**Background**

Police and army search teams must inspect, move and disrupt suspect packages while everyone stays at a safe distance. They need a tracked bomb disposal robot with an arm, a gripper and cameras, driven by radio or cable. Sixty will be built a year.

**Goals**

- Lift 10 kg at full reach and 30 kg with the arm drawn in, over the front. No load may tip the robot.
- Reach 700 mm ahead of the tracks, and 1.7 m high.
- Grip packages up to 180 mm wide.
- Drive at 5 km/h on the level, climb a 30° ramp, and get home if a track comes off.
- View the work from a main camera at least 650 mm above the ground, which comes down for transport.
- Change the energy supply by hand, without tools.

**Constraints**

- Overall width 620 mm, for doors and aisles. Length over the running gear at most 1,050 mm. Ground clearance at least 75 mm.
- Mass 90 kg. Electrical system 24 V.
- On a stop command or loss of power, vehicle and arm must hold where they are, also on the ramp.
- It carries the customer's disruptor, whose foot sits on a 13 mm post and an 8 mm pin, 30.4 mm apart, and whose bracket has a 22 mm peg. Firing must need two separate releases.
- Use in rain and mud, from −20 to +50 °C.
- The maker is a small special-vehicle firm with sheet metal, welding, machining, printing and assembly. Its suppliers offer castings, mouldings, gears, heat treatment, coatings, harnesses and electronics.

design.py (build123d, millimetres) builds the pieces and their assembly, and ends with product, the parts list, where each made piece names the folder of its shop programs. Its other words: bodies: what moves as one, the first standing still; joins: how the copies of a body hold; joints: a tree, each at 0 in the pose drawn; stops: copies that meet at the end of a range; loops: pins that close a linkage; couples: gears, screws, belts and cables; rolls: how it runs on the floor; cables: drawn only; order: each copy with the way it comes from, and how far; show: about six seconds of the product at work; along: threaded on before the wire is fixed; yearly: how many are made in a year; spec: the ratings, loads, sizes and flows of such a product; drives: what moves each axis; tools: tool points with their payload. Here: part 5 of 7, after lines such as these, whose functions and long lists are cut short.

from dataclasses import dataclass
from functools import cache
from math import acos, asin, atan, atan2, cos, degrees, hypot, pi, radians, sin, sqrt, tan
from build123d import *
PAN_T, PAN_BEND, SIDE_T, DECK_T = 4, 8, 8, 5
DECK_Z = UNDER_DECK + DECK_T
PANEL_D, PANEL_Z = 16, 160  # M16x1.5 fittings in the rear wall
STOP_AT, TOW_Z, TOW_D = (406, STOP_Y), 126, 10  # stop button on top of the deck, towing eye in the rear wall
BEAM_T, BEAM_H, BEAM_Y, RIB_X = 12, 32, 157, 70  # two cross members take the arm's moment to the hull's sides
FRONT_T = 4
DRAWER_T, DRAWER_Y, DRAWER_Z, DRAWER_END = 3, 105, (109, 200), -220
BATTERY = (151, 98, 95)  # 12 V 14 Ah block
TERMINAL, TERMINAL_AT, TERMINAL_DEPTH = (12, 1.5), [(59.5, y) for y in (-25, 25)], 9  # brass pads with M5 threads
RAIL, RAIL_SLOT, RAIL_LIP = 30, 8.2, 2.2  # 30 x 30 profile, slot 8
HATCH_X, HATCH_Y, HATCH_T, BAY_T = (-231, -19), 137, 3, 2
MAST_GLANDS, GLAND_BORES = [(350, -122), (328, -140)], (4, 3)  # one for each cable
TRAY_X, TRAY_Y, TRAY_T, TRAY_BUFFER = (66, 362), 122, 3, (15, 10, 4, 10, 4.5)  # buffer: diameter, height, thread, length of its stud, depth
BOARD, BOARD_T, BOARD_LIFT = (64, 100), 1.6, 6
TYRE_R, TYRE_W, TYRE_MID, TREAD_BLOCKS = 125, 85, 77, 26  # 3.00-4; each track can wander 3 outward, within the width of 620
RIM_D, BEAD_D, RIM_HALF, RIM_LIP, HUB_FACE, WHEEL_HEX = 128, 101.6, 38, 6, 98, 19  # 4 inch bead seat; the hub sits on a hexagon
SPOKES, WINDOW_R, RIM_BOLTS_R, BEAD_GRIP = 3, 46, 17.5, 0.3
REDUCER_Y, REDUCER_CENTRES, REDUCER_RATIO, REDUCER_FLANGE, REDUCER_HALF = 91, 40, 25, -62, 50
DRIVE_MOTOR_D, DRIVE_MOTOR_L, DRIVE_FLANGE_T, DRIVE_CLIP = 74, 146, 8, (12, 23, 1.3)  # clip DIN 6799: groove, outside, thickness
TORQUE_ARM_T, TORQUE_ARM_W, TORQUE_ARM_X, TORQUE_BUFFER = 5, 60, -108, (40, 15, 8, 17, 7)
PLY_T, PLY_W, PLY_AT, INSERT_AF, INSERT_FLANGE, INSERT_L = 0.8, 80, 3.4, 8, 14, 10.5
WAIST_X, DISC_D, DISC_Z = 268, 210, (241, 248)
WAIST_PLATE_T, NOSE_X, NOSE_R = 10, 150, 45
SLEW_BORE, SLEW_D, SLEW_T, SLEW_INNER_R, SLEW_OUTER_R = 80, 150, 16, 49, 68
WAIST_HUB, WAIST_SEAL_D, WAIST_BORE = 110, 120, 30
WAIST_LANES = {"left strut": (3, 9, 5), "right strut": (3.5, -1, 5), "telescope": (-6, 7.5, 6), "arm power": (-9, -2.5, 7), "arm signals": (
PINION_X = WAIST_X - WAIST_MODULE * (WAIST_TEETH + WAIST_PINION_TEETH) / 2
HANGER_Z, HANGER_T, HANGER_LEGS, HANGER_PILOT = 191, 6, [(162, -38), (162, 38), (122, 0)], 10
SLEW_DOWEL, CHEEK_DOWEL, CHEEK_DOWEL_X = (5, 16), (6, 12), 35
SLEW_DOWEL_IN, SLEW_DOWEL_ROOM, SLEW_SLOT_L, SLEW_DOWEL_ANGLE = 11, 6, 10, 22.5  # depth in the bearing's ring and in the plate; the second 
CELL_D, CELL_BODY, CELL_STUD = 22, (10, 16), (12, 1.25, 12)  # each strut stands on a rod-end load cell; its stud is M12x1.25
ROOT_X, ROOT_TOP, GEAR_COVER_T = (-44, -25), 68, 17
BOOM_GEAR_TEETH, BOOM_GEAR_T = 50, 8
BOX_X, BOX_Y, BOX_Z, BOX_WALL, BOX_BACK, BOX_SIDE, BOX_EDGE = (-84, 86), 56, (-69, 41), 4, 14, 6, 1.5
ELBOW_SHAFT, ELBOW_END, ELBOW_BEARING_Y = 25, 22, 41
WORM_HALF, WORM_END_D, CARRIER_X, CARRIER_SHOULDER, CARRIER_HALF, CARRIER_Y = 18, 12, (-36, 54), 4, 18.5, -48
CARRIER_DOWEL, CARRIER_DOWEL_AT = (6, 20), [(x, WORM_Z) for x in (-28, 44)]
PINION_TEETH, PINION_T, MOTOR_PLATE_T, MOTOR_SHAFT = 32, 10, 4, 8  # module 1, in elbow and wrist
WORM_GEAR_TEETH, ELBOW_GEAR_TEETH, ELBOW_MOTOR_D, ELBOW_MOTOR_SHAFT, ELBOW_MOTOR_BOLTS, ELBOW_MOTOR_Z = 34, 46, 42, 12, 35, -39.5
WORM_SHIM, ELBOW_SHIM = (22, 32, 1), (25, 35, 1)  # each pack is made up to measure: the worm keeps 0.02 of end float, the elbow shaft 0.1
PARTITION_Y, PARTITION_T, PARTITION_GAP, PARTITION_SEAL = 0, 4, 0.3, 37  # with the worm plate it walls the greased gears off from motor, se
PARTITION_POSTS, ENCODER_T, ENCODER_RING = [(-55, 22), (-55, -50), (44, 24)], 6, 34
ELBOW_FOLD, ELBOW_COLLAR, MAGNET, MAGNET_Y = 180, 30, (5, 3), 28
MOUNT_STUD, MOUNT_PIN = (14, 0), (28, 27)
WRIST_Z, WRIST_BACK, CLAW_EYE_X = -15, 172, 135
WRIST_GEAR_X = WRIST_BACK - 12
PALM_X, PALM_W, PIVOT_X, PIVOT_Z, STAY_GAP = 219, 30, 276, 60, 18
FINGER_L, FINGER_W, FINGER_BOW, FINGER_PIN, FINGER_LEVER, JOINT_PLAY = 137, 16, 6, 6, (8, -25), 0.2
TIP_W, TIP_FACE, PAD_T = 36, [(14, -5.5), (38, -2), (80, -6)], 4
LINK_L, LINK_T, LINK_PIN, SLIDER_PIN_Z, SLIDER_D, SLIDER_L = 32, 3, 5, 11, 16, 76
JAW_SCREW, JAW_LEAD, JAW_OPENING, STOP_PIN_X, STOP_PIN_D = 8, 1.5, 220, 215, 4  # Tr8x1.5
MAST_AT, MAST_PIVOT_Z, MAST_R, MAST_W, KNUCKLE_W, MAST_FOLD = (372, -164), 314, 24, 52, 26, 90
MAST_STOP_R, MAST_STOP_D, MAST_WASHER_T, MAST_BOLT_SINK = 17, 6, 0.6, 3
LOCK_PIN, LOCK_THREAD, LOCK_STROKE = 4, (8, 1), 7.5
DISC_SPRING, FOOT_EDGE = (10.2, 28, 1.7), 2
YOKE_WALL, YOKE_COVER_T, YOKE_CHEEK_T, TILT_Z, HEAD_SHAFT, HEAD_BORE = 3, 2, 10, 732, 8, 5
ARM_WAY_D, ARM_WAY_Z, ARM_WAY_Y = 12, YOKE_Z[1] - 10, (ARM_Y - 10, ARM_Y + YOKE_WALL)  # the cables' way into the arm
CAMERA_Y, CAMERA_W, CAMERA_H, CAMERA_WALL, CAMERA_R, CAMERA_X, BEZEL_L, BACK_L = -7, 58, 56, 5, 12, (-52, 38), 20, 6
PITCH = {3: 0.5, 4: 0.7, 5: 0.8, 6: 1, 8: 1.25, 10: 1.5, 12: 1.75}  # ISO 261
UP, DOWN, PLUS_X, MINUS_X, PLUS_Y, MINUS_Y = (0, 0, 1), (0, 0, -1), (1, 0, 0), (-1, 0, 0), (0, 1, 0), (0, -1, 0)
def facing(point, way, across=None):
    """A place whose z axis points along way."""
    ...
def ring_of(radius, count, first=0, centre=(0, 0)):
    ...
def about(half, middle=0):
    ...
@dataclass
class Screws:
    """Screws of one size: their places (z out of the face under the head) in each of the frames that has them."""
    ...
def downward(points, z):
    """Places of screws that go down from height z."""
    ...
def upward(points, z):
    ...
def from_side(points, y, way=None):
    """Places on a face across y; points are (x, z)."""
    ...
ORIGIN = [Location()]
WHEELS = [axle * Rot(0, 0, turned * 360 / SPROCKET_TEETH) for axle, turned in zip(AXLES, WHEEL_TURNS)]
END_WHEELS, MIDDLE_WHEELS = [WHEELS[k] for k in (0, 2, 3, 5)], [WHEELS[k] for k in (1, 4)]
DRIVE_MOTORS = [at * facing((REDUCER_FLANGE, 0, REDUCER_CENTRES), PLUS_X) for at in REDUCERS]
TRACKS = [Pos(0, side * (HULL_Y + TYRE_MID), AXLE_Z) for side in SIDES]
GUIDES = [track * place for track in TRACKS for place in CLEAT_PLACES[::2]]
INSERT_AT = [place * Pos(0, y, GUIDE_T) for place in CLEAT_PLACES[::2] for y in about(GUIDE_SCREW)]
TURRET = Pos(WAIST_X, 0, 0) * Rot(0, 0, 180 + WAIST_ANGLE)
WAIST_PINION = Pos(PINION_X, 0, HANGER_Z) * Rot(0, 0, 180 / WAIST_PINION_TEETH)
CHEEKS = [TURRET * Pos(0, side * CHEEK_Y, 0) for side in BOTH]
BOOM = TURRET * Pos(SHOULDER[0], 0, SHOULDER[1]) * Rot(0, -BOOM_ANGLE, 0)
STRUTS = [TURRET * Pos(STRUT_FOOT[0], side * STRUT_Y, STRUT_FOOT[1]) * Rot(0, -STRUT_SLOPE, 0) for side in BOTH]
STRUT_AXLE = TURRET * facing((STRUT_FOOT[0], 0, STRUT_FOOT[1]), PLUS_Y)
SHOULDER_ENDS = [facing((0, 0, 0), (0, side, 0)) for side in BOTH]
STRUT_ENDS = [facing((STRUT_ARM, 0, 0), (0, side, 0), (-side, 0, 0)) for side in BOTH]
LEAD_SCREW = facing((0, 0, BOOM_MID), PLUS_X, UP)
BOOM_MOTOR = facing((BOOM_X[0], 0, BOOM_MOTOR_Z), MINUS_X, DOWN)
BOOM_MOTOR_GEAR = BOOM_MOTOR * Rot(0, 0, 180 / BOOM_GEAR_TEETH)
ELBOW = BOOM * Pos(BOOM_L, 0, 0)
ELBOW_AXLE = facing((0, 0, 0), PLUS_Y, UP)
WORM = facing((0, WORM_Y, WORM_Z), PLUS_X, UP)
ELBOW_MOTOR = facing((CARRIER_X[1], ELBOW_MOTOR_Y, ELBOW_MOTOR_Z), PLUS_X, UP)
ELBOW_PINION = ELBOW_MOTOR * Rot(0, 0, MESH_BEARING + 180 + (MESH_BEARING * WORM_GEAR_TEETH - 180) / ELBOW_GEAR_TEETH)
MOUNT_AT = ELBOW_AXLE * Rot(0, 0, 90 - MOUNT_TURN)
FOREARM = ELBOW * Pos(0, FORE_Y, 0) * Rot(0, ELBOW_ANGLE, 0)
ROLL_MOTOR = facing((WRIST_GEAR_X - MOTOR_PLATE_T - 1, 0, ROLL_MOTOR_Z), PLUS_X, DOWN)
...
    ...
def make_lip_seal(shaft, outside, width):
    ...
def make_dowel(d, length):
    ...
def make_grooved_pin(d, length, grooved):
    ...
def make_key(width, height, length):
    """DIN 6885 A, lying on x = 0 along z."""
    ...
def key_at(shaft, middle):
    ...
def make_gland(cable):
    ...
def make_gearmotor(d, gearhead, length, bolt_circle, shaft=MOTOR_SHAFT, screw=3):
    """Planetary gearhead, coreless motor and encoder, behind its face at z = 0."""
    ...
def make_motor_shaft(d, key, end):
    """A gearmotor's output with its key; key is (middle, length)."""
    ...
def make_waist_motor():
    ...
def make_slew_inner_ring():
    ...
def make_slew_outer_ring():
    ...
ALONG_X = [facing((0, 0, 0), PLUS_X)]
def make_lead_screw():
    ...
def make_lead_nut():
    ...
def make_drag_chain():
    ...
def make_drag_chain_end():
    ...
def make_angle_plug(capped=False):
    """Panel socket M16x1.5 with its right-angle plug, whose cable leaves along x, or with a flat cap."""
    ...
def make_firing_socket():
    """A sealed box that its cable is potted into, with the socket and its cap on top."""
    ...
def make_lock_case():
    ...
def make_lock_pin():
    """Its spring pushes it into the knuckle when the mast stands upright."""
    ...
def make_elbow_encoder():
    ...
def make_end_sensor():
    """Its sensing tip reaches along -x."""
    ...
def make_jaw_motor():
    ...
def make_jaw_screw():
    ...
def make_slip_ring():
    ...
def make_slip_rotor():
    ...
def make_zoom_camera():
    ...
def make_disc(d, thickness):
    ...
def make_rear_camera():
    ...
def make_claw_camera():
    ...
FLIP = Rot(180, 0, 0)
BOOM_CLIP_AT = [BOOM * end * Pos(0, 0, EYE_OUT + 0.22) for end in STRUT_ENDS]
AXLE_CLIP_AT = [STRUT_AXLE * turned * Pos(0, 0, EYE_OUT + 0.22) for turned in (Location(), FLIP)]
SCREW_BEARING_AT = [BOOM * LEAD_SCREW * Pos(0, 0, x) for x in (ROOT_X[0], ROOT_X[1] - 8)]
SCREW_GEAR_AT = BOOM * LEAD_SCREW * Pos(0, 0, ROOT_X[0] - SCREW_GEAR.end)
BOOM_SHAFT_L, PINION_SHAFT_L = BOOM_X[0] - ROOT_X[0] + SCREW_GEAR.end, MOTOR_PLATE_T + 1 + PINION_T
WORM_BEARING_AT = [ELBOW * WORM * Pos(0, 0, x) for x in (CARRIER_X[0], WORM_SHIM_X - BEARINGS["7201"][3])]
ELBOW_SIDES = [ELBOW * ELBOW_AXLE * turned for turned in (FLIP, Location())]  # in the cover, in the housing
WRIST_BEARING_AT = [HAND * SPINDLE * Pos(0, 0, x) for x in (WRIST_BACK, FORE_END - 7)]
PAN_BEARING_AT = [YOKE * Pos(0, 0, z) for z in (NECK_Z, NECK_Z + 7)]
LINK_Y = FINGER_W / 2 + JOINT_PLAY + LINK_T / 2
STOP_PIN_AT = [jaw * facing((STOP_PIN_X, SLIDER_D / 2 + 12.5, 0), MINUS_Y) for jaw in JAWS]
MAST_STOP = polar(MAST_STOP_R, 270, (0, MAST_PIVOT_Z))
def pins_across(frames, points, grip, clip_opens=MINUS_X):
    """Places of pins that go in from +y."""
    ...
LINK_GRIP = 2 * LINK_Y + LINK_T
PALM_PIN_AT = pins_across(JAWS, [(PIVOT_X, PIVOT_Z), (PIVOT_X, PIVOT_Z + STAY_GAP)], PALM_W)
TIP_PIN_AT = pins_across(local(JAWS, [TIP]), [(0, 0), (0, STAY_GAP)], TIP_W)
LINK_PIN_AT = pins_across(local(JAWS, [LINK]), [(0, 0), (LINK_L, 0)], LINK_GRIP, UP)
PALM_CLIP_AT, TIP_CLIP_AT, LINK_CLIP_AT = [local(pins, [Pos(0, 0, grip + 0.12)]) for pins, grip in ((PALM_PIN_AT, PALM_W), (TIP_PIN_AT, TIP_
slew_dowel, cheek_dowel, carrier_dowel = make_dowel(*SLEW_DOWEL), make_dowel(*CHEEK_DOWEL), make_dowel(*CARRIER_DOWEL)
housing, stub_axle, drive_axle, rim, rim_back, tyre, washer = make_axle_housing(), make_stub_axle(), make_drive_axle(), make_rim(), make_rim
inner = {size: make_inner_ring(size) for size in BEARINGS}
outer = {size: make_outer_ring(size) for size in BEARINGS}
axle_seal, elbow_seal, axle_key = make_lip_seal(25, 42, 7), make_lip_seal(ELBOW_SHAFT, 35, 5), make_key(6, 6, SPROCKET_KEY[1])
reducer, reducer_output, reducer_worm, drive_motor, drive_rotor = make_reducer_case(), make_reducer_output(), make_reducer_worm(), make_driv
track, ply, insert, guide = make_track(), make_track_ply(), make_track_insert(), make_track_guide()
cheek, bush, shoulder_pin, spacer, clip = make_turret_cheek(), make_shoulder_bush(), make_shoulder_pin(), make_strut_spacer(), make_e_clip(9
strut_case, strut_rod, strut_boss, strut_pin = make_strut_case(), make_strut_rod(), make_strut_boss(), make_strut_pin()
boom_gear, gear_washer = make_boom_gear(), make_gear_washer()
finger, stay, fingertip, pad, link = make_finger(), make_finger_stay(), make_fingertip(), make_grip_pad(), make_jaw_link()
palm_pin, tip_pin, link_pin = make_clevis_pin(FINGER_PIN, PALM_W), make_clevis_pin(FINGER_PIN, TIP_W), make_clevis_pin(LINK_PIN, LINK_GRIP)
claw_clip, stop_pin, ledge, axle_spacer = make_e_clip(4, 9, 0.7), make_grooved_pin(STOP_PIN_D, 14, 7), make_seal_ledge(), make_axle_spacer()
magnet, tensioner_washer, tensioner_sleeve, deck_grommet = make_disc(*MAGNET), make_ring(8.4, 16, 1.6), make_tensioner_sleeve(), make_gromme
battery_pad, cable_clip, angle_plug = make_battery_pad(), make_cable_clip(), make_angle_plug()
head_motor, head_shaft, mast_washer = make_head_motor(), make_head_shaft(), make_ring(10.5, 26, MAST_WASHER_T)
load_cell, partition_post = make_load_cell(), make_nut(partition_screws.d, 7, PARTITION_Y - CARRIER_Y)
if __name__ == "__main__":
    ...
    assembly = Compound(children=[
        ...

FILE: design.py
        *[at * drive_motor for at in DRIVE_MOTORS],  # Drive motor
        *[at * drive_rotor for at in DRIVE_MOTORS],  # Drive rotor
        *drive_motor_screws.fitted(),  # Drive motor screw
        *[at * rim for at in WHEELS],  # Rim
        *[at * rim_back for at in WHEELS],  # Rim back
        *[at * Pos(0, 0, TYRE_MID) * tyre for at in WHEELS],  # Tyre
        *rim_screws.fitted(),  # Rim screw
        *[at * Pos(0, 0, HUB_FACE) * washer for at in WHEELS],  # Wheel washer
        *wheel_screws.fitted(),  # Wheel screw
        *[at * track for at in TRACKS],  # Track
        *[at * ply for at in TRACKS],  # Track ply
        *[at * insert for at in local(TRACKS, INSERT_AT)],  # Track insert
        *[at * guide for at in GUIDES],  # Track guide
        *guide_screws.fitted(),  # Guide screw

        Location() * make_waist_plate(),  # Waist plate-1
        Location() * make_plate_ring(),  # Waist plate O-ring-1
        *waist_plate_screws.fitted(),  # Waist plate screw
        Pos(WAIST_X, 0, 0) * make_slew_outer_ring(),  # Waist bearing outer-1
        TURRET * make_slew_inner_ring(),  # Waist bearing inner-1
        *slew_screws.fitted(),  # Slew screw
        *[Pos(WAIST_X + x, y, DECK_Z - SLEW_DOWEL_IN) * slew_dowel for x, y in SLEW_DOWEL_AT],  # Slew dowel
        Pos(WAIST_X, 0, DECK_Z + 2) * make_lip_seal(WAIST_HUB, WAIST_SEAL_D, 7),  # Waist seal-1
        TURRET * make_waist_disc(),  # Waist disc-1
        TURRET * Pos(0, 0, DISC_Z[1] - 11) * make_grommet(WAIST_BORE, 10, WAIST_LANES.values()),  # Waist grommet-1
        TURRET * make_waist_gear(),  # Waist gear-1
        *waist_gear_screws.fitted(),  # Waist gear screw
        Location() * make_waist_motor_hanger(),  # Waist motor hanger-1
        *hanger_screws.fitted(),  # Hanger screw
        Pos(PINION_X, 0, HANGER_Z) * make_waist_motor(),  # Waist motor-1
        WAIST_PINION * make_motor_shaft(12, (14, 12), WAIST_PINION_BLANK.end),  # Waist motor shaft-1
        WAIST_PINION * make_waist_pinion(),  # Waist pinion-1
        *waist_motor_screws.fitted(),  # Waist motor screw
        *[at * cheek for at in CHEEKS],  # Turret cheek
        *cheek_screws.fitted(),  # Cheek screw
        *[at * Pos(x, 0, DISC_Z[1] - 5) * cheek_dowel for at in CHEEKS for x in about(CHEEK_DOWEL_X)],  # Cheek dowel
        *[BOOM * end * bush for end in SHOULDER_ENDS],  # Shoulder bush
        *[BOOM * end * shoulder_pin for end in SHOULDER_ENDS],  # Shoulder pin
        *pin_screws.fitted(),  # Shoulder set screw
        STRUT_AXLE * make_strut_axle(),  # Strut axle-1
        *[STRUT_AXLE * turned * spacer for turned in (Location(), FLIP)],  # Strut spacer
        *[at * clip for at in AXLE_CLIP_AT],  # Strut axle clip
        *[at * strut_case for at in STRUTS],  # Strut case
        *[at * strut_rod for at in STRUTS],  # Strut rod
        *[at * load_cell for at in STRUTS],  # Strut load cell

        BOOM * make_outer_boom(),  # Outer boom-1
        *[BOOM * end * strut_boss for end in STRUT_ENDS],  # Strut boss
        *[BOOM * end * strut_pin for end in STRUT_ENDS],  # Strut pin
        *[at * clip for at in BOOM_CLIP_AT],  # Strut pin clip
        BOOM * make_root_block(),  # Root block-1
        *root_screws.fitted(),  # Root screw
        *[at * outer["7001"] for at in SCREW_BEARING_AT],  # Screw bearing outer
        *[at * inner["7001"] for at in SCREW_BEARING_AT],  # Screw bearing inner
        BOOM * LEAD_SCREW * make_screw_spacer(),  # Screw spacer-1
        BOOM * LEAD_SCREW * make_lead_screw(),  # Lead screw-1
        SCREW_GEAR_AT * boom_gear,  # Boom gear-1
        BOOM * BOOM_MOTOR_GEAR * Pos(0, 0, BOOM_SHAFT_L) * FLIP * boom_gear,  # Boom gear-2
        SCREW_GEAR_AT * FLIP * gear_washer,  # Gear washer-1
        *screw_end_screws.fitted(),  # Screw gear screw
        BOOM * BOOM_MOTOR * make_gearmotor(36, 44, 120, 28),  # Telescope motor-1
        BOOM * BOOM_MOTOR_GEAR * make_motor_shaft(MOTOR_SHAFT, (12.5, 7), BOOM_SHAFT_L),  # Telescope motor shaft-1
        *boom_motor_screws.fitted(),  # Boom motor screw
        BOOM * make_gear_cover(),  # Gear cover-1
        *gear_cover_screws.fitted(),  # Gear cover screw
        BOOM * make_motor_hood(),  # Motor hood-1
        *hood_screws.fitted(),  # Hood screw
        BOOM * make_front_guide(),  # Front guide-1
        *front_guide_screws.fitted(),  # Front guide screw
        BOOM * make_stop_plate(),  # Stop plate-1
        *boom_stop_screws.fitted(),  # Boom stop screw
        *stop_plate_screws.fitted(),  # Stop plate screw
        BOOM * make_drag_chain(),  # Drag chain-1
        *drag_fixed_screws.fitted(),  # Drag chain screw
        *[BOOM * at * cable_clip for at in clip_screws.places],  # Cable clip
        *clip_screws.fitted(),  # Cable clip screw
        ELBOW * make_drag_chain_end(),  # Drag chain end-1
        *drag_moving_screws.fitted(),  # Drag chain end screw
        BOOM * make_inner_boom(),  # Inner boom-1
        BOOM * make_rear_guide(),  # Rear guide-1
        BOOM * make_nut_plug(),  # Nut plug-1
        BOOM * make_lead_nut(),  # Lead nut-1
        *rear_guide_screws.fitted(),  # Rear guide screw
        *nut_screws.fitted(),  # Nut screw
        ELBOW * make_boom_head(),  # Boom head-1
        *head_screws.fitted(),  # Boom head screw

        ELBOW * make_elbow_housing(),  # Elbow housing-1
        ELBOW * make_elbow_cover(),  # Elbow cover-1
        *box_back_screws.fitted(),  # Elbow back screw
        *cover_screws.fitted(),  # Elbow cover screw
        ELBOW * ELBOW_PLUGS[0] * angle_plug,  # Elbow power plug-1
        ELBOW * ELBOW_PLUGS[1] * angle_plug,  # Elbow signal plug-1
        ELBOW * ELBOW_PLUGS[2] * angle_plug,  # Forearm plug-1
        ELBOW * ELBOW_PLUGS[3] * make_angle_plug(capped=True),  # Disruptor camera socket-1
        ELBOW * make_firing_socket(),  # Firing socket-1
        *firing_socket_screws.fitted(),  # Firing socket screw
        *grease_plugs.fitted(),  # Grease plug
        *vent_screws.fitted(),  # Vent screw
        ELBOW * sensor_screws.places[0] * Rot(0, 0, -SENSOR_BEARING) * make_end_sensor(),  # End sensor-1
        *sensor_screws.fitted(),  # Sensor screw
        ELBOW * make_worm_carrier(),  # Worm carrier-1
        *carrier_screws.fitted(),  # Carrier screw
        *[ELBOW * at * carrier_dowel for at in from_side(CARRIER_DOWEL_AT, 0.5 - BOX_Y, PLUS_Y)],  # Carrier dowel
        ELBOW * make_worm_plate(),  # Worm plate-1
        *worm_plate_screws.fitted(),  # Worm plate screw
        *[at * outer["7201"] for at in WORM_BEARING_AT],  # Worm bearing outer
        *[at * inner["7201"] for at in WORM_BEARING_AT],  # Worm bearing inner
        ELBOW * WORM * Pos(0, 0, WORM_SHIM_X) * make_shim(*WORM_SHIM),  # Worm shim-1
        ELBOW * WORM * make_worm(),  # Worm-1
        ELBOW * WORM * key_at(WORM_END_D, WORM_KEY[0]) * make_key(4, 4, WORM_KEY[1]),  # Worm key-1
        ELBOW * WORM * Pos(0, 0, WORM_GEAR_X) * make_worm_pinion(),  # Worm pinion-1
        ELBOW * ELBOW_PINION * Pos(0, 0, MOTOR_PLATE_T + 1.5) * make_elbow_gear(),  # Elbow gear-1
        ELBOW * WORM * Pos(0, 0, WORM_GEAR_X + PINION_T) * gear_washer,  # Gear washer-2
        *worm_end_screws.fitted(),  # Worm gear screw
        ELBOW * ELBOW_MOTOR * make_gearmotor(ELBOW_MOTOR_D, 56, 120, ELBOW_MOTOR_BOLTS, ELBOW_MOTOR_SHAFT, elbow_motor_screws.d),  # Elbow motor-1
        ELBOW * ELBOW_PINION * make_motor_shaft(ELBOW_MOTOR_SHAFT, (7.6, 14), PINION_SHAFT_L),  # Elbow motor shaft-1
        *elbow_motor_screws.fitted(),  # Elbow motor screw
        *[at * Pos(0, 0, ELBOW_BEARING_Y) * outer["6905"] for at in ELBOW_SIDES],  # Elbow bearing outer
        *[at * Pos(0, 0, ELBOW_BEARING_Y) * inner["6905"] for at in ELBOW_SIDES],  # Elbow bearing inner
        *[at * Pos(0, 0, BOX_INSIDE + 0.5) * elbow_seal for at in ELBOW_SIDES],  # Elbow seal
        ELBOW * ELBOW_AXLE * make_elbow_shaft(),  # Elbow shaft-1
        *[ELBOW * at * Pos(0, 0, -MAGNET[1] - 0.3) * magnet for at in MAGNET_AT],  # End magnet
        ELBOW * ELBOW_AXLE * make_worm_wheel(),  # Worm wheel-1
        ELBOW * ELBOW_AXLE * Pos(0, 0, -ELBOW_BEARING_Y) * make_shim(*ELBOW_SHIM),  # Elbow shim-1
        ELBOW * ELBOW_AXLE * key_at(ELBOW_SHAFT, WORM_WHEEL_KEY[0]) * make_key(8, 7, WORM_WHEEL_KEY[1]),  # Worm wheel key-1
        ELBOW * ELBOW_AXLE * key_at(ELBOW_END, FORE_KEY[0]) * make_key(6, 6, FORE_KEY[1]),  # Forearm key-1
        ELBOW * ELBOW_AXLE * key_at(ELBOW_END, MOUNT_KEY[0]) * make_key(6, 6, MOUNT_KEY[1]),  # Mount key-1
        ELBOW * make_elbow_encoder(),  # Elbow encoder-1
        ELBOW * ELBOW_AXLE * Pos(0, 0, ELBOW_BEARING_Y - ENCODER_T + 0.5) * make_ring(ELBOW_COLLAR + 0.05, ENCODER_RING, ENCODER_T - 1),  # Elbow encoder ring-1
        *encoder_screws.fitted(),  # Encoder screw
        ELBOW * make_elbow_partition(),  # Elbow partition-1
        ELBOW * ELBOW_AXLE * Pos(0, 0, PARTITION_Y) * make_lip_seal(ELBOW_COLLAR, PARTITION_SEAL, PARTITION_T),  # Partition seal-1
        *[ELBOW * at * partition_post for at in from_side(PARTITION_POSTS, CARRIER_Y, PLUS_Y)],  # Partition post
        *partition_screws.fitted(),  # Partition screw
        *partition_post_screws.fitted(),  # Partition post screw
        ELBOW * ELBOW_AXLE * make_mount_hub(),  # Mount hub-1
        *[ELBOW * at * Pos(0, 0, -END_WASHER.end) * washer for at in elbow_end_screws.places],  # Elbow washer
        *elbow_end_screws.fitted(),  # Elbow shaft screw
        ELBOW * MOUNT_AT * make_disruptor_mount(),  # Disruptor mount-1
        *mount_block_screws.fitted(),  # Mount screw
        ELBOW * MOUNT_AT * Pos(*MOUNT_STUD, MOUNT_FACE) * make_mount_stud(),  # Mount stud-1
        ELBOW * MOUNT_AT * Pos(*MOUNT_PIN, MOUNT_FACE - 14) * make_dowel(8, 28),  # Mount pin-1

        FOREARM * make_forearm_tube(),  # Forearm tube-1
        FOREARM * make_forearm_root(),  # Forearm root-1
        *fore_root_screws.fitted(),  # Forearm root screw
        FOREARM * FORE_GLAND * make_gland(6),  # Forearm gland-1
        FOREARM * make_wrist_block(),  # Wrist block-1
        *wrist_screws.fitted(),  # Wrist block screw
        *wrist_face_screws.fitted(),  # Wrist face screw
        *fore_side_screws.fitted(),  # Forearm side screw
        FOREARM * CLAW_EYE * make_claw_camera(),  # Claw camera-1
        *claw_eye_screws.fitted(),  # Claw camera screw
        FOREARM * make_roll_motor_bracket(),  # Roll motor bracket-1
        *roll_plate_screws.fitted(),  # Roll bracket screw
        FOREARM * ROLL_MOTOR * make_gearmotor(32, 52, 125, 26),  # Roll motor-1
        FOREARM * ROLL_PINION * make_motor_shaft(MOTOR_SHAFT, (9, 10), PINION_SHAFT_L),  # Roll motor shaft-1
        FOREARM * ROLL_PINION * Pos(0, 0, MOTOR_PLATE_T + 1.5) * make_pinion(),  # Pinion-1
        *roll_motor_screws.fitted(),  # Roll motor screw
        *[at * outer["6805"] for at in WRIST_BEARING_AT],  # Wrist bearing outer
        *[at * inner["6805"] for at in WRIST_BEARING_AT],  # Wrist bearing inner
        HAND * SPINDLE * make_wrist_spacer(),  # Wrist spacer-1
        HAND * SPINDLE * make_wrist_spindle(),  # Wrist spindle-1
        HAND * SPINDLE * make_wrist_gear(),  # Wrist gear-1
        HAND * SPINDLE * Pos(WRIST_KEY_FLOOR, 0, WRIST_KEY[0]) * make_key(3, 3, WRIST_KEY[1]),  # Wrist key-1
        HAND * SPINDLE * make_jaw_motor(),  # Jaw motor-1
        HAND * SPINDLE * make_jaw_screw(),  # Jaw screw-1
        HAND * SPINDLE * Pos(0, 0, FORE_ROOT_END - 8) * make_ring(11.7, 16.4, 8),  # Slip ring bush-1
        HAND * SPINDLE * make_slip_ring(),  # Slip ring-1
        HAND * SPINDLE * make_slip_rotor(),  # Slip ring rotor-1
        *[at * stop_pin for at in STOP_PIN_AT],  # Slider stop pin
        HAND * make_palm(),  # Palm-1
        *palm_screws.fitted(),  # Palm screw
        HAND * Pos(SLIDER_X, 0, 0) * SPINDLE * make_jaw_slider(),  # Jaw slider-1
        *[jaw * FINGER * finger for jaw in JAWS],  # Finger
        *[jaw * STAY * stay for jaw in JAWS],  # Finger stay
        *[jaw * TIP * fingertip for jaw in JAWS],  # Fingertip
        JAWS[0] * TIP * pad,  # Upper pad-1
        JAWS[1] * TIP * pad,  # Lower pad-1
        *[jaw * LINK * Pos(0, y, 0) * link for jaw in JAWS for y in about(LINK_Y)],  # Jaw link
        *[at * palm_pin for at in PALM_PIN_AT],  # Palm pin
        *[at * tip_pin for at in TIP_PIN_AT],  # Tip pin
        *[at * link_pin for at in LINK_PIN_AT],  # Link pin
        *[at * claw_clip for at in PALM_CLIP_AT],  # Palm pin clip
        *[at * claw_clip for at in TIP_CLIP_AT],  # Tip pin clip
        *[at * claw_clip for at in LINK_CLIP_AT],  # Link pin clip

        MAST * make_mast_foot(),  # Mast foot-1
        *foot_screws.fitted(),  # Mast foot screw
        MAST * make_mast_brace(),  # Mast brace-1
        *brace_screws.fitted(),  # Brace screw
        *brace_leg_screws.fitted(),  # Brace leg screw
        MAST * MAST_LOCK * make_lock_case(),  # Mast lock-1
        MAST * MAST_LOCK * make_lock_pin(),  # Mast lock pin-1
        MAST * make_mast_knuckle(),  # Mast knuckle-1
        *[MAST * MAST_PIVOT * turned * Pos(0, 0, KNUCKLE_W / 2) * mast_washer for turned in (Location(), FLIP)],  # Mast washer
        *mast_bolts.fitted(),  # Mast bolt
        MAST * MAST_PIVOT * Pos(0, 0, MAST_W / 2) * make_ring(*DISC_SPRING),  # Disc spring-1
        MAST * MAST_PIVOT * Pos(0, 0, MAST_W / 2 + DISC_SPRING[2]) * make_dome_nut(),  # Mast nut-1
        pins_across([MAST], [MAST_STOP], 50)[0] * make_grooved_pin(MAST_STOP_D, 50, 11),  # Mast stop pin-1
        MAST * make_mast_pole(),  # Mast pole-1
        MAST * make_mast_collar(),  # Mast collar-1
        *collar_screws.fitted(),  # Collar set screw
        MAST * REAR_EYE * make_rear_camera(),  # Rear camera-1
        *rear_eye_screws.fitted(),  # Rear camera screw
        MAST * make_pan_post(),  # Pan post-1
        *post_screws.fitted(),  # Post peg screw

        *[at * outer["6805"] for at in PAN_BEARING_AT],  # Pan bearing outer
        *[at * inner["6805"] for at in PAN_BEARING_AT],  # Pan bearing inner
        YOKE * make_yoke(),  # Yoke-1
        YOKE * PAN_MOTOR * head_motor,  # Pan motor-1
        YOKE * PAN_MOTOR * head_shaft,  # Pan motor shaft-1
        YOKE * TILT_MOTOR * head_motor,  # Tilt motor-1
        YOKE * TILT_MOTOR * head_shaft,  # Tilt motor shaft-1
        *head_motor_screws.fitted(),  # Head motor screw
        YOKE * facing((0, ARM_WAY_Y[0], ARM_WAY_Z), PLUS_Y) * make_grommet(ARM_WAY_D, ARM_WAY_Y[1] - ARM_WAY_Y[0], [(0, 0, 8.8)]),  # Yoke grommet-1
        YOKE * make_yoke_lid(),  # Yoke lid-1
        *yoke_lid_screws.fitted(),  # Yoke lid screw
        YOKE * make_yoke_cover(),  # Yoke cover-1
        *yoke_cover_screws.fitted(),  # Yoke cover screw
        YOKE * make_yoke_cheek(),  # Yoke cheek-1
        *yoke_cheek_screws.fitted(),  # Yoke cheek screw
        CAMERA * make_camera_shell(),  # Camera shell-1
        CAMERA * make_camera_bezel(),  # Camera bezel-1
        CAMERA * make_camera_back(),  # Camera back-1
        CAMERA * make_zoom_camera(),  # Zoom camera-1
        CAMERA * facing((CAMERA_X[1] + BEZEL_L - 5, 0, 0), PLUS_X) * make_disc(38, 2),  # Camera window-1
        CAMERA * facing((0, CAMERA_WALL - CAMERA_W / 2, 0), MINUS_Y) * make_grooved_pin(HEAD_SHAFT, 18, CAMERA_WALL),  # Tilt pin-1
        *camera_screws.fitted(),  # Camera screw
        *camera_back_screws.fitted(),  # Camera back screw
    ])


# ================================================================ product
AL, AL_SHEET, AL_HARD, AL_PROFILE = "aluminium 6061-T6", "aluminium 5052-H32", "aluminium 7075-T6", "aluminium 6063-T6"
SHAFT_STEEL, GEAR_STEEL, CASE_STEEL = "alloy steel 42CrMo4", "steel C45", "case-hardening steel 16MnCr5"  # 42CrMo4 as quenched and tempered bar
STAINLESS, ACETAL, BRONZE = "stainless steel 303", "acetal (POM)", "phosphor bronze"
BLACK, ANODISED, BRIGHT, DARK_STEEL = "#1c1c1f paint", "#1c1c1f anodised", "aluminium", "blackened steel"

MADE = {
    (AL_SHEET, BLACK): ["Hull pan", "Hull side", "Seal ledge", "Rear beam", "Deck", "Drawer front", "Drawer tray", "Radio bay", "Hatch", "Motor hood"],
    (AL, BLACK): ["Drawer rail"],
    (AL_SHEET, ANODISED): ["Yoke cover", "Yoke lid", "Stop plate"],
    (AL_SHEET, BRIGHT): ["Battery strap", "Electronics tray", "Deck rib", "Elbow partition"],
    (AL, ANODISED): ["Handle arm", "Handle bar", "Lamp housing", "Front camera housing", "Axle housing", "Rim back", "Waist plate", "Waist disc", "Turret cheek", "Strut spacer", "Outer boom", "Strut boss", "Root block",
                     "Gear cover", "Inner boom", "Boom head", "Elbow housing", "Elbow cover", "Mount hub", "Disruptor mount", "Forearm tube", "Forearm root", "Wrist block", "Mast foot", "Mast knuckle", "Mast pole",
                     "Mast brace", "Mast collar", "Pan post", "Yoke", "Yoke cheek", "Camera shell", "Camera bezel", "Camera back"],
    (AL, BRIGHT): ["Rim", "Waist motor hanger", "Nut plug", "Worm carrier", "Roll motor bracket"],
    (AL_HARD, ANODISED): ["Palm", "Finger", "Finger stay", "Fingertip"],
    (AL_PROFILE, "#e4e8ec anodised"): ["Long rail", "Cross rail"],
    (SHAFT_STEEL, "zinc steel"): ["Stub axle", "Drive axle", "Elbow shaft", "Shoulder pin", "Strut pin"],
    (SHAFT_STEEL, DARK_STEEL): ["Strut axle"],
    (GEAR_STEEL, DARK_STEEL): ["Waist gear", "Axle spacer", "Screw spacer", "Wrist spacer"],
    (CASE_STEEL, DARK_STEEL): ["Waist pinion", "Boom gear", "Pinion", "Elbow gear", "Worm pinion", "Wrist gear"],
    (STAINLESS, "stainless steel"): ["Mount stud", "Wrist spindle", "Gear washer"],
    ("stainless steel 304", "stainless steel"): ["Jaw link", "Worm plate"],
    ("stainless spring steel 301", "stainless steel"): ["Drawer catch"],
    ("structural steel S355", BLACK): ["Track guide", "Torque arm"],
    (BRONZE, "nickel"): ["Jaw slider"],
    (ACETAL, "black plastic"): ["Drawer runner", "Chain tensioner", "Front guide", "Rear guide"],
    ("acrylic", "#2e2e30 plastic"): ["Lamp lens"],
    ("foam", "black rubber"): ["Deck gasket", "Drawer gasket"],  # closed-cell EPDM sponge
    ("rubber NR", "#4a4845 rubber"): ["Track"],
    ("FR4", "green"): ["Driver board"],
    (GEAR_STEEL, "zinc steel"): ["Tensioner sleeve"],
}
SCREWS = [screws for screws in list(globals().values()) if isinstance(screws, Screws)]


def made(folder, material, finish):
    return {"folder": folder.lower().replace(" ", "_"), "material": material, "finish": finish}


def bought(name, finish, grams, threads=()):
    return {"bought": name, "finish": finish, "grams": grams, **({"threads": list(threads)} if threads else {})}


def threads_at(places, d, span, male=False, pitch=None):
    """A thread between two heights of each place."""
    return [{"male": male, "d": d, "pitch": pitch or PITCH[d], "from": tuple((at * Pos(0, 0, span[0])).position), "to": tuple((at * Pos(0, 0, span[1])).position)} for at in places]


def holes_for(screws, skip, at=Location()):
    """The tapped holes that these screws find in a bought unit, skip mm under their heads."""
    return threads_at([at.inverse() * place for place in screws.places], screws.d, (-skip, -screws.length - 1))


def buffer_of(d, height, thread_d, stud, insert, grams):
    threads = threads_at(ORIGIN, thread_d, (0, insert)) + threads_at(ORIGIN, thread_d, (height, height + stud), True)
    return bought(f"rubber-metal buffer {d}x{height}, stud M{thread_d}x{stud}, blind insert M{thread_d} {insert} deep", "black rubber", grams, threads)


pieces = {name: made(name, *kind) for kind, names in MADE.items() for name in names}
pieces |= {name: made("End washer", STAINLESS, "stainless steel") for name in ("Wheel washer", "Axle washer", "Elbow washer")}
pieces |= {"Upper pad": made("Grip pad", "rubber NBR", "#2b3230 rubber"), "Lower pad": made("Grip pad", "rubber NBR", "#2a8a84 rubber")}
pieces["Drawer catch"]["flexible"] = True
pieces |= {s.name: {"bought": f"{s.kind} M{s.d}x{s.length}", "finish": "stainless steel"} for s in SCREWS}
for name in ("Deck screw", "Hatch screw", "Housing screw", "Mount screw", "Wrist block screw", "Front guide screw", "Forearm root screw", "Yoke cheek screw", "Gear cover screw", "Grease plug"):
    pieces[name]["finish"] = DARK_STEEL
for name, size in (("Axle", "6004"), ("Pan", "6805")):
    pieces |= {f"{name} bearing {ring}": {"bought": f"BEARING {size}"} for ring in ("inner", "outer")}
pieces |= {name: {"bought": standard} for name, standard in {
    "Panel nut": "ISO4035 M16x1.5", "Stop nut": "ISO4035 M16x1.5", "Arming nut": "ISO4035 M16x1.5", "Tow nut": "ISO4032 M10", "Tow washer": "ISO7089 M10", "Tray nut": "ISO10511 M4", "Torque arm nut": "ISO7040 M8",
    "Antenna nut": "ISO4032 M6", "Mast nut": "DIN1587 M10", "Standoff": f"STANDOFF M3x{BOARD_LIFT + TRAY_T}",
    "Drive axle clip": "DIN6799 12", "Strut axle clip": "DIN6799 9", "Strut pin clip": "DIN6799 9", "Palm pin clip": "DIN6799 4", "Tip pin clip": "DIN6799 4", "Link pin clip": "DIN6799 4",
    "Slew dowel": "ISO2338 5x16", "Cheek dowel": "ISO2338 6x12", "Carrier dowel": "ISO2338 6x20", "Mount pin": "ISO2338 8x28", "End magnet": "MAGNET 5x3", "Tensioner washer": "ISO7089 M8",
    "Housing O-ring": "ORING 47x1.5"}.items()}
for name, size, grams in (("Screw", "7001, 12x28x8", 21), ("Worm", "7201, 12x32x10", 36), ("Wrist", "71805-2RS, 25x37x7, static 4 kN", 21)):  # in opposed pairs
    pieces |= {f"{name} bearing {ring}": bought(f"angular contact ball bearing {size}", "steel", grams * thirds / 3) for ring, thirds in (("inner", 1), ("outer", 2))}

BOX_THREADS = threads_at(upward(under((0, 0)), 0), 4, (0, -7))
PANEL_THREAD = threads_at(ORIGIN, PANEL_D, (0, -14), True, 1.5)
gland_for = lambda cable: bought(f"cable gland M12x1.5 for one cable of {cable} mm, IP68", "black plastic", 6, threads_at(ORIGIN, 12, (0, -8), True, 1.5))
elbow_socket = lambda kind: bought(f"panel socket M16x1.5, IP67, {kind}", "black plastic", 28, threads_at(ORIGIN, PANEL_D, (0, -8), True, 1.5))
SLOT_NUT = bought("slot nut M6 for slot 8", "zinc steel", 7, threads_at(ORIGIN, 6, (-RAIL_LIP, -7.5)))
REDUCER = "shaft-mounted worm reducer size 40, 25:1, hollow shaft 20"
DRIVE_MOTOR = "DC motor 74 mm 24 V 500 W, 3200 rpm, 1.5 N m, with spring-applied brake 2 N m, encoder and thermistor"
WAIST_MOTOR = "coreless worm gear motor 24 V 50 W, 12 rpm, 15 N m, self-locking, with multi-turn absolute encoder"
STRUT = "electric linear actuator 24 V 60 W, 2500 N, stroke 150, 263 closed, self-locking, with end switches and absolute position sensor"
LEAD_SET = "lead screw Tr16x4 with flanged bronze nut, ends machined"
TELESCOPE_MOTOR = "coreless planetary gear motor 36 mm 24 V 70 W, 28:1, with multi-turn absolute encoder"
ELBOW_GEARMOTOR = "coreless planetary gear motor 42 mm 24 V 150 W, 200:1, 20 N m at 5.4 A, 27 N m at times, with encoder and keyed plugs"
WORM_SET = "of a matched throated set, module 2.25, 29:1, centres 46, machined to drawing"
ROLL_GEARMOTOR = "coreless planetary gear motor 32 mm 24 V 20 W, 456:1, with spring-applied brake and encoder"
JAW_DRIVE = "coreless spindle-drive gear motor 28 mm 24 V 30 W with thrust bearing, lead screw Tr8x1.5 and encoder"
HEAD_MOTOR = "coreless worm gear motor 24 V 3 W, 7 rpm, 1.5 N m, self-locking, knurled hollow shaft 8, with absolute encoder on its output"
DRAG_CHAIN = "nylon drag chain 15 x 28, R34, with end brackets"
SLEW = "crossed-roller bearing 80x150x16 with mounting holes"  # a size that its makers grind to order
DECK_CONNECTOR = "latching rectangular connector, 24 power ways 10 A, 72 signal ways and 3 coaxial"
INDEX_PLUNGER = "stainless index plunger M8x1, pin 4, with spring and knob"
SLIP_RING, ENCODER = "slip ring 24 mm, 6 ways, 5 A", "absolute ring encoder, bore 30, 5 V"
gearmotor_threads = lambda bolt_circle, screw=3: threads_at(downward(ring_of(bolt_circle / 2, 4, 45), 0), screw, (0, -7))
cell_thread = lambda male: threads_at(ALONG_X, CELL_STUD[0], (CELL_BODY[1], CELL_BODY[1] + CELL_STUD[2] + 2 * (not male)), male, CELL_STUD[1])
pieces |= {
    "Stop button": bought("emergency stop button 16 mm, 24 V 5 A, IP67", "#c0281e plastic", 35, PANEL_THREAD),
    "Stop socket": bought("panel socket M16x1.5 with plug, 4 ways, 24 V 5 A, IP67", "black plastic", 25, PANEL_THREAD),
    "Tow eye": bought("eye bolt DIN 580 M10, 230 kg", "zinc steel", 110, threads_at(ORIGIN, TOW_D, (0, -17), True)),
    "Deck socket": bought(DECK_CONNECTOR, "grey plastic", 75, holes_for(deck_socket_screws, BEAM_T)), "Deck plug": bought(DECK_CONNECTOR, "grey plastic", 65),
    "Terminal lug": bought("tubular crimp lug 10 mm2 for M5, tinned copper, 90 A", "nickel", 4),
    "Terminal boot": bought("insulating boot for a bolted lug of 10 mm2, PVC", "black rubber", 2) | {"material": "rubber"},
    "Torque buffer": buffer_of(*TORQUE_BUFFER, grams=55), "Buffer": buffer_of(*TRAY_BUFFER, grams=6),
    "Track ply": bought("endless rubberised aramid cord ply 80 x 0.8, 12 kN", "black rubber", 155) | {"material": "rubber"},
    "Track insert": bought("blind hexagon insert M5 with flange, for moulding in", "brass", 6.3, threads_at(ORIGIN, guide_screws.d, (0, INSERT_L - 1.5))),
    "Worm": bought(f"hardened and ground worm {WORM_SET}", "steel", 250, holes_for(worm_end_screws, 3.5, WORM)),
    "Worm wheel": bought(f"aluminium bronze worm wheel {WORM_SET}", "bronze", 590),
    "Mast lock": bought(INDEX_PLUNGER, "stainless steel", 8, threads_at(ORIGIN, LOCK_THREAD[0], (0, -10), True, LOCK_THREAD[1])), "Mast lock pin": bought(INDEX_PLUNGER, "black plastic", 7),
    "Disc spring": bought("disc spring 28x10.2x1.5, free height 2.2, 3 kN as fitted", DARK_STEEL, 6),
    "Key switch": bought("key switch 16 mm, 24 V 10 A, IP67", "nickel", 35, PANEL_THREAD),
    "Breather": bought("membrane breather M16x1.5, IP67", "black plastic", 8, PANEL_THREAD),
    "Pack fuse": bought("MIDI fuse 32 V 80 A in covered holder", "black plastic", 35, holes_for(pack_fuse_screws, DRAWER_T)),
    "Tether socket": bought("circular socket M16, 12 ways, for the tether and, on two ways of 5 A, the charger, IP67", "nickel", 30, PANEL_THREAD),
    "Rear lamp": bought("four-LED lamp 12 V 4 W, IP67", "black plastic", 60, PANEL_THREAD),
    "Battery": bought("high-rate sealed lead-acid battery 12 V 14 Ah, 210 A for 5 s, M5 threaded terminals, 151 x 98 x 95", "dark grey plastic", 4200,
                      threads_at(downward(TERMINAL_AT, BATTERY[2] + TERMINAL[1]), terminal_screws.d, (0, -TERMINAL_DEPTH))),
    "Drawer plug": bought("blind-mate power plug, 2 poles, 24 V 120 A", "#c0281e plastic", 70, holes_for(plug_screws, DRAWER_T)),
    "Drawer socket": bought("floating blind-mate power socket, 2 poles, 24 V 120 A", "#c0281e plastic", 130, holes_for(socket_screws, PAN_T)),
    "Latch": bought("stainless toggle latch with adjustable wire loop, 600 N", "stainless steel", 55, threads_at(latch_screws.places, 3, (-FRONT_T, -FRONT_T - 5))),
    "Latch keeper": bought("stainless corner keeper for toggle latch", "stainless steel", 14),
    "Drive controller": bought("dual DC motor controller 24 V, 2 x 60 A, with brake outputs and thermistor inputs", "#2a4f8f paint", 300, BOX_THREADS),
    "Controller": bought("industrial programmable controller 12 V 5 W, RS-485, with inclinometer, camera ports and isolated relay output", "grey plastic", 280, BOX_THREADS),
    "Converter": bought("DC converter 24 V to 12 V 10 A", BRIGHT, 220, BOX_THREADS),
    "Contactor": bought("DC contactor 24 V 120 A with coil diode", "black plastic", 260, BOX_THREADS),
    "Fuse block": bought("fuse block 24 V with return bar: 3 x 15 A, 10 A logic, 5 A charger with blocking diode", "black plastic", 90, BOX_THREADS),
    "Corner bracket": bought("die-cast corner bracket 40 x 40 for profile 30", BRIGHT, 32),
    "Rail nut": SLOT_NUT, "Corner nut": SLOT_NUT, "Deck gland": gland_for(GLAND_BORES[0]), "Rear camera gland": gland_for(GLAND_BORES[1]), "Forearm gland": gland_for(6),
    "Bay post": bought("hexagon spacer M4x28", "brass", 7, threads_at(ORIGIN, 4, (0, RAIL - BAY_T))),
    "Data radio": bought("data radio 900 MHz, 12 V 6 W, IP67", BRIGHT, 170, BOX_THREADS),
    "Video transmitter": bought("digital video transmitter 340 MHz with five-way switch, 12 V 12 W, IP67", BRIGHT, 200, BOX_THREADS),
    "Video antenna": bought("whip antenna 340 MHz", "black plastic", 22, threads_at(ORIGIN, 6, (0, -9), True)),
    "Data antenna": bought("whip antenna 900 MHz", "black plastic", 18, threads_at(ORIGIN, 6, (0, -9), True)),
    "Front lamp": bought("four-LED lamp module 12 V 4 W", "white plastic", 12),
    "Front camera": bought("colour and infrared bullet camera 16 mm, wide-angle 130 degrees, 12 V 1 W, IP67", "black plastic", 12),
    "Axle seal": bought("shaft seal 25x42x7 NBR", "black rubber", 12),
    "Elbow seal": bought("shaft seal 25x35x5 NBR", "black rubber", 6),
    "Waist seal": bought("metal-cased wiper seal 110x120x7 NBR", "black rubber", 14),
    "Waist plate O-ring": bought("O-ring 224x2 NBR, laid to its groove", "black rubber", 2.8) | {"material": "rubber"},
    "Sprocket key": bought("parallel key DIN 6885 A 6x6x28", "steel", 8),
    "Reducer key": bought("parallel key DIN 6885 A 6x6x28", "steel", 8),
    "Worm key": bought("parallel key DIN 6885 A 4x4x14", "steel", 1.7),
    "Worm wheel key": bought("parallel key DIN 6885 A 8x7x36", "steel", 15),
    "Forearm key": bought("parallel key DIN 6885 A 6x6x50", "steel", 14),
    "Mount key": bought("parallel key DIN 6885 A 6x6x18", "steel", 5),
    "Wrist key": bought("parallel key DIN 6885 A 3x3x10", "steel", 0.7),
    "Sprocket": bought("sprocket 06B-1, 20 teeth, bore 20 with keyway", DARK_STEEL, 360),
    "Twin sprocket": bought("double simplex sprocket 06B-1, 20 teeth, bore 20 with keyway", DARK_STEEL, 410),
    "Chain": bought("roller chain 06B-1, 86 links", "steel", 335),
    "Reducer case": bought(REDUCER, "grey paint", 1400, holes_for(reducer_screws, TORQUE_ARM_T) + holes_for(drive_motor_screws, DRIVE_FLANGE_T, facing((REDUCER_FLANGE, 0, REDUCER_CENTRES), PLUS_X).inverse())),
    "Reducer output": bought(REDUCER, "bronze", 560), "Reducer worm": bought(REDUCER, "steel", 340),
    "Drive motor": bought(DRIVE_MOTOR, "black paint", 1800), "Drive rotor": bought(DRIVE_MOTOR, "copper", 900),
    "Tyre": bought("knobby pneumatic tyre 3.00-4 with inner tube", "#232324 rubber", 950) | {"material": "rubber"},
    "Waist bearing outer": bought(SLEW, "steel", 800, threads_at([Pos(-WAIST_X, 0, 0) * at for at in slew_screws.places], 6, (-WAIST_PLATE_T, -WAIST_PLATE_T - SLEW_T))),
    "Waist bearing inner": bought(SLEW, "steel", 700),
    "Waist motor": bought(WAIST_MOTOR, "grey paint", 780, holes_for(waist_motor_screws, HANGER_T, Pos(PINION_X, 0, HANGER_Z))), "Waist motor shaft": bought(WAIST_MOTOR, "steel", 45),
    "Shoulder bush": bought("flanged sintered bronze bush 20x24x7.5", "bronze", 12),
    "Strut case": bought(STRUT, BLACK, 1100, cell_thread(False)), "Strut rod": bought(STRUT, "#2c2c31 paint", 300),
    "Strut load cell": bought("rod-end load cell 5 kN, eye 12, stud M12x1.25, with amplifier, 5 V, pulse-width output, IP67", DARK_STEEL, 75, cell_thread(True)),
    "Lead screw": bought(LEAD_SET, "steel", 700, threads_at(upward([(0, 0)], ROOT_X[0] - BOOM_GEAR_T), 4, (0, -10))), "Lead nut": bought(LEAD_SET, "bronze", 165),
    "Telescope motor": bought(TELESCOPE_MOTOR, "steel", 560, gearmotor_threads(28)), "Telescope motor shaft": bought(TELESCOPE_MOTOR, "steel", 25),
    "Elbow motor": bought(ELBOW_GEARMOTOR, "steel", 850, gearmotor_threads(ELBOW_MOTOR_BOLTS, elbow_motor_screws.d)), "Elbow motor shaft": bought(ELBOW_GEARMOTOR, "steel", 38),
    "Roll motor": bought(ROLL_GEARMOTOR, "steel", 450, gearmotor_threads(26)), "Roll motor shaft": bought(ROLL_GEARMOTOR, "steel", 25),
    "Jaw motor": bought(JAW_DRIVE, "steel", 290, threads_at(ORIGIN, JAW_NOSE[0], (WRIST_GEAR_X, WRIST_GEAR_X + JAW_NOSE[2]), True, JAW_NOSE[1])),
    "Jaw screw": bought(JAW_DRIVE, "steel", 42, threads_at(ORIGIN, JAW_SCREW, (WRIST_BACK, JAW_SCREW_END), True, JAW_LEAD)),
    "Drag chain": bought(DRAG_CHAIN, "black plastic", 165), "Drag chain end": bought(DRAG_CHAIN, "black plastic", 5),
    "Mast washer": bought("fibre friction washer 10.5x26x0.6", "black plastic", 0.4),
    "Waist grommet": bought("split six-way cable grommet for a 30 hole, NBR", "black rubber", 6) | {"material": "rubber"},
    "Bay grommet": bought("split three-way cable grommet for a 20 hole, NBR", "black rubber", 2) | {"material": "rubber"},
    "Rail grommet": bought("push-in cable bush 6 x 12 for a 3 mm cable, NBR", "black rubber", 0.3) | {"material": "rubber"},
    "Yoke grommet": bought("push-in cable bush 12 x 13, bore 9, NBR", "black rubber", 0.8) | {"material": "rubber"},
    "Deck grommet": bought("sealing cable grommet for a 6 hole, NBR", "black rubber", 0.2) | {"material": "rubber"},
    "Slip ring bush": bought("rubber bush 12x16x8, NBR", "black rubber", 1) | {"material": "rubber"},
    "Palm pin": bought(f"clevis pin {FINGER_PIN} with head and clip groove, grip {PALM_W}", "stainless steel", 8),
    "Tip pin": bought(f"clevis pin {FINGER_PIN} with head and clip groove, grip {TIP_W}", "stainless steel", 9),
    "Link pin": bought(f"clevis pin {LINK_PIN} with head and clip groove, grip {LINK_GRIP:.1f}", "stainless steel", 4),
    "Slider stop pin": bought("grooved pin ISO 8745 4x14", "steel", 1.4),
    "Mast stop pin": bought("grooved pin 6x50, grooved at one end", "stainless steel", 11),
    "Tilt pin": bought("grooved pin 8x18, grooved at one end", "stainless steel", 7),
    "Cable clip": bought("nylon P-clip for two cables of 7 and one of 4", "black plastic", 1),
    "Elbow power plug": elbow_socket("12 ways 6 A, with keyed right-angle plug"), "Elbow signal plug": elbow_socket("19 ways 3 A, with keyed right-angle plug"),
    "Forearm plug": elbow_socket("19 ways 3 A, with keyed right-angle plug"), "Disruptor camera socket": elbow_socket("4 ways 3 A, with cap"),
    "Firing socket": bought("screened surface-mounted socket, 2 ways 24 V 8 A, IP67, with shorting cap", "black plastic", 16),
    "Firing relay": bought("cased force-guided relay, 2 changeover contacts 24 V 8 A, coil 12 V", "grey plastic", 55, holes_for(relay_screws, BEAM_T)),
    "Arming switch": bought("key switch 16 mm, 2 changeover poles 24 V 8 A, key free only when safe, IP67", "nickel", 35, PANEL_THREAD),
    "Battery pad": bought("self-adhesive rubber pad 40x20x4", "black rubber", 4) | {"material": "rubber"},
    "End sensor": bought("contactless unipolar Hall sensor 5 V, range 8", "black plastic", 5, threads_at(ORIGIN, 5, (-BOX_SIDE, -BOX_SIDE - 7))),
    "Elbow bearing inner": bought("ball bearing 6905-2RS, 25x42x9", "steel", 14), "Elbow bearing outer": bought("ball bearing 6905-2RS, 25x42x9", "steel", 28),
    "Elbow encoder": bought(ENCODER, "black plastic", 8, holes_for(encoder_screws, BOX_Y - ELBOW_BEARING_Y)), "Elbow encoder ring": bought(ENCODER, "steel", 8),
    "Worm shim": bought("pack of shim rings DIN 988 22x32, 1 give or take 0.5", "steel", 3.3), "Elbow shim": bought("pack of shim rings DIN 988 25x35, 1 give or take 0.5", "steel", 3.7),
    "Partition post": bought("hexagon spacer M4x48", "brass", 12, threads_at(ORIGIN, partition_screws.d, (0, PARTITION_Y - CARRIER_Y))),
    "Partition seal": bought("shaft seal 30x37x4 NBR", "black rubber", 3),
    "Slip ring": bought(SLIP_RING, "black plastic", 25), "Slip ring rotor": bought(SLIP_RING, "brass", 10),
    "Claw camera": bought("colour and infrared camera 12 V 1.5 W, IP67, flange mount", "black plastic", 45),
    "Rear camera": bought("colour and infrared camera 12 V 2 W, IP67, in its case", BLACK, 110, holes_for(rear_eye_screws, 5, REAR_EYE)),
    "Pan motor": bought(HEAD_MOTOR, "steel", 85, threads_at(HEAD_MOTOR_HOLES, 3, (-YOKE_WALL, -10))), "Pan motor shaft": bought(HEAD_MOTOR, "steel", 8),
    "Tilt motor": bought(HEAD_MOTOR, "steel", 85, threads_at(HEAD_MOTOR_HOLES, 3, (-YOKE_WALL, -10))), "Tilt motor shaft": bought(HEAD_MOTOR, "steel", 8),
    "Zoom camera": bought("block camera, 32x zoom, colour and infrared, 12 V 5 W", "black plastic", 230, holes_for(camera_screws, CAMERA_WALL)),
    "Camera window": bought("coated glass window 38 x 2", "clear", 6) | {"material": "glass"},
}

# ================================================================ bodies
COUNT = {s.name: len(s.frames) * len(s.places) for s in SCREWS}


def copies(*names):
    """Copies by name: "Rim-2" is that one, ("Rim", 2) the first two, a screw's name all of them, any other name its only copy."""
    counted = [name if isinstance(name, tuple) else (name, COUNT.get(name, 1)) for name in names]
    return [copy for name, count in counted for copy in ([name] if name[-1].isdigit() else [f"{name}-{k + 1}" for k in range(count)])]


def share(name, k, each=1):
    """The copies that belong to the k-th of several like units."""
    return [f"{name}-{k * each + j + 1}" for j in range(each)]


def spot(frame, *point):
    return tuple((frame * Pos(*point)).position)


def way(frame, direction):
    return tuple((frame * Pos(*direction)).position - frame.position)


SIDE_NAMES, JAW_NAMES = ("left", "right"), ("upper", "lower")
ELBOW_SOCKETS = ("Elbow power plug", "Elbow signal plug", "Forearm plug", "Disruptor camera socket")
WHEEL_NAMES = [f"{side} {place} wheel" for side in SIDE_NAMES for place in ("front", "middle", "rear")]


def axle_parts(k):
    """Axle and sprocket of wheel k, and what holds them at the inner end."""
    if WHEELS[k] in MIDDLE_WHEELS:
        return [share(name, MIDDLE_WHEELS.index(WHEELS[k]))[0] for name in ("Drive axle", "Twin sprocket", "Drive axle clip")]
    return [share(name, END_WHEELS.index(WHEELS[k]))[0] for name in ("Stub axle", "Sprocket", "Axle washer", "Axle screw")]


bodies = {"frame": ["Hull pan-1"]}
for k, name in enumerate(WHEEL_NAMES):
    bodies[name] = axle_parts(k) + share("Axle bearing inner", k, 2) + share("Rim screw", k, SPOKES)
    bodies[name] += [f"{part}-{k + 1}" for part in ("Sprocket key", "Axle spacer", "Rim", "Rim back", "Tyre", "Wheel washer", "Wheel screw")]
for k, side in enumerate(SIDE_NAMES):
    bodies[f"{side} middle wheel"] += share("Reducer key", k) + share("Reducer output", k)
    bodies |= {f"{side} rotor": share("Drive rotor", k) + share("Reducer worm", k), f"{side} strut": share("Strut case", k) + share("Strut load cell", k), f"{side} ram": share("Strut rod", k)}
for k, jaw in enumerate(JAW_NAMES):
    bodies |= {f"{jaw} finger": share("Finger", k), f"{jaw} stay": share("Finger stay", k), f"{jaw} link": share("Jaw link", k, 2) + share("Link pin", k, 2) + share("Link pin clip", k, 2),
               f"{jaw} tip": share("Fingertip", k) + share("Tip pin", k, 2) + share("Tip pin clip", k, 2) + [f"{jaw.title()} pad-1"]}
bodies |= {
    "turret": copies("Waist disc", "Waist grommet", "Waist bearing inner", "Waist gear", "Waist gear screw", ("Turret cheek", 2), "Cheek screw", ("Cheek dowel", 4), ("Shoulder pin", 2), "Shoulder set screw",
                     "Strut axle", ("Strut spacer", 2), ("Strut axle clip", 2)),
    "waist pinion": copies("Waist motor shaft", "Waist pinion"),
    "boom": copies("Outer boom", ("Shoulder bush", 2), ("Strut boss", 2), ("Strut pin", 2), ("Strut pin clip", 2), "Root block", "Root screw", ("Screw bearing outer", 2), "Telescope motor", "Boom motor screw",
                   "Gear cover", "Gear cover screw", "Motor hood", "Hood screw", "Front guide", "Front guide screw", "Stop plate", "Boom stop screw", "Stop plate screw",
                   "Drag chain", "Drag chain screw", ("Cable clip", 2), "Cable clip screw"),
    "lead screw": copies("Lead screw", ("Screw bearing inner", 2), "Screw spacer", "Boom gear-1", "Gear washer-1", "Screw gear screw"),
    "telescope rotor": copies("Telescope motor shaft", "Boom gear-2"),
    "inner boom": copies("Inner boom", "Rear guide", "Nut plug", "Lead nut", "Rear guide screw", "Nut screw", "Boom head", "Boom head screw", "Elbow housing", "Elbow cover", "Elbow back screw", "Elbow cover screw",
                         *ELBOW_SOCKETS, "Grease plug", "Vent screw", "End sensor", "Sensor screw", "Worm carrier", "Carrier screw", ("Carrier dowel", 2), "Worm plate", "Worm plate screw", ("Worm bearing outer", 2), "Elbow motor",
                         "Elbow motor screw", ("Elbow bearing outer", 2), ("Elbow seal", 2), "Elbow encoder", "Encoder screw", "Drag chain end", "Drag chain end screw", "Worm shim",
                         "Elbow partition", "Partition seal", ("Partition post", 3), "Partition screw", "Partition post screw", "Firing socket", "Firing socket screw"),
    "worm": copies("Worm", ("Worm bearing inner", 2), "Worm key", "Worm pinion", "Gear washer-2", "Worm gear screw"),
    "elbow rotor": copies("Elbow motor shaft", "Elbow gear"),
    "forearm": copies("Forearm tube", "Elbow shaft", ("End magnet", 2), ("Elbow bearing inner", 2), "Worm wheel", "Worm wheel key", "Elbow shim", "Forearm key", "Mount key", "Elbow encoder ring", "Mount hub", ("Elbow washer", 2), "Elbow shaft screw",
                      "Disruptor mount", "Mount screw", "Mount stud", "Mount pin", "Forearm root", "Forearm root screw", "Forearm gland", "Wrist block", "Wrist block screw", "Claw camera", "Claw camera screw",
                      "Wrist face screw", "Forearm side screw", "Roll motor bracket", "Roll bracket screw", "Roll motor", "Roll motor screw", ("Wrist bearing outer", 2), "Slip ring", "Slip ring bush"),
    "roll rotor": copies("Roll motor shaft", "Pinion"),
    "hand": copies("Palm", "Wrist spindle", ("Wrist bearing inner", 2), "Wrist spacer", "Wrist gear", "Wrist key", "Jaw motor", "Slip ring rotor", ("Slider stop pin", 2), "Palm screw",
                   ("Palm pin", 4), ("Palm pin clip", 4)),
    "jaw screw": copies("Jaw screw"),
    "slider": copies("Jaw slider"),
    "mast lock": copies("Mast lock pin"),
    "mast": copies("Mast pole", "Mast knuckle", "Mast collar", "Collar set screw", "Rear camera", "Rear camera screw", "Pan post", "Post peg screw", ("Pan bearing inner", 2), "Pan motor shaft"),
    "yoke": copies("Yoke", "Yoke grommet", ("Pan bearing outer", 2), "Pan motor", "Tilt motor", "Head motor screw", "Yoke lid", "Yoke lid screw", "Yoke cover", "Yoke cover screw", "Yoke cheek", "Yoke cheek screw"),
    "camera": copies("Camera shell", "Camera bezel", "Camera back", "Zoom camera", "Camera window", "Tilt pin", "Camera screw", "Camera back screw", "Tilt motor shaft"),
}


def joined(how, base, *others):
    return [[other, copies(base)[0], how] for other in copies(*others)]


joins = joined("weld", "Hull pan", ("Hull side", 2), "Rear beam") + joined("weld", "Drawer tray", "Drawer front", ("Drawer rail", 2)) + joined("weld", "Outer boom", ("Strut boss", 2))
joins += joined("weld", "Hull side-1", "Seal ledge-1") + joined("weld", "Hull side-2", "Seal ledge-2") + joined("press", "Deck", "Bay grommet", ("Deck grommet", 2))
joins += joined("glue", "Drawer front", "Drawer gasket") + joined("glue", "Lamp housing", "Front lamp", "Lamp lens") + joined("glue", "Front camera housing", "Front camera")
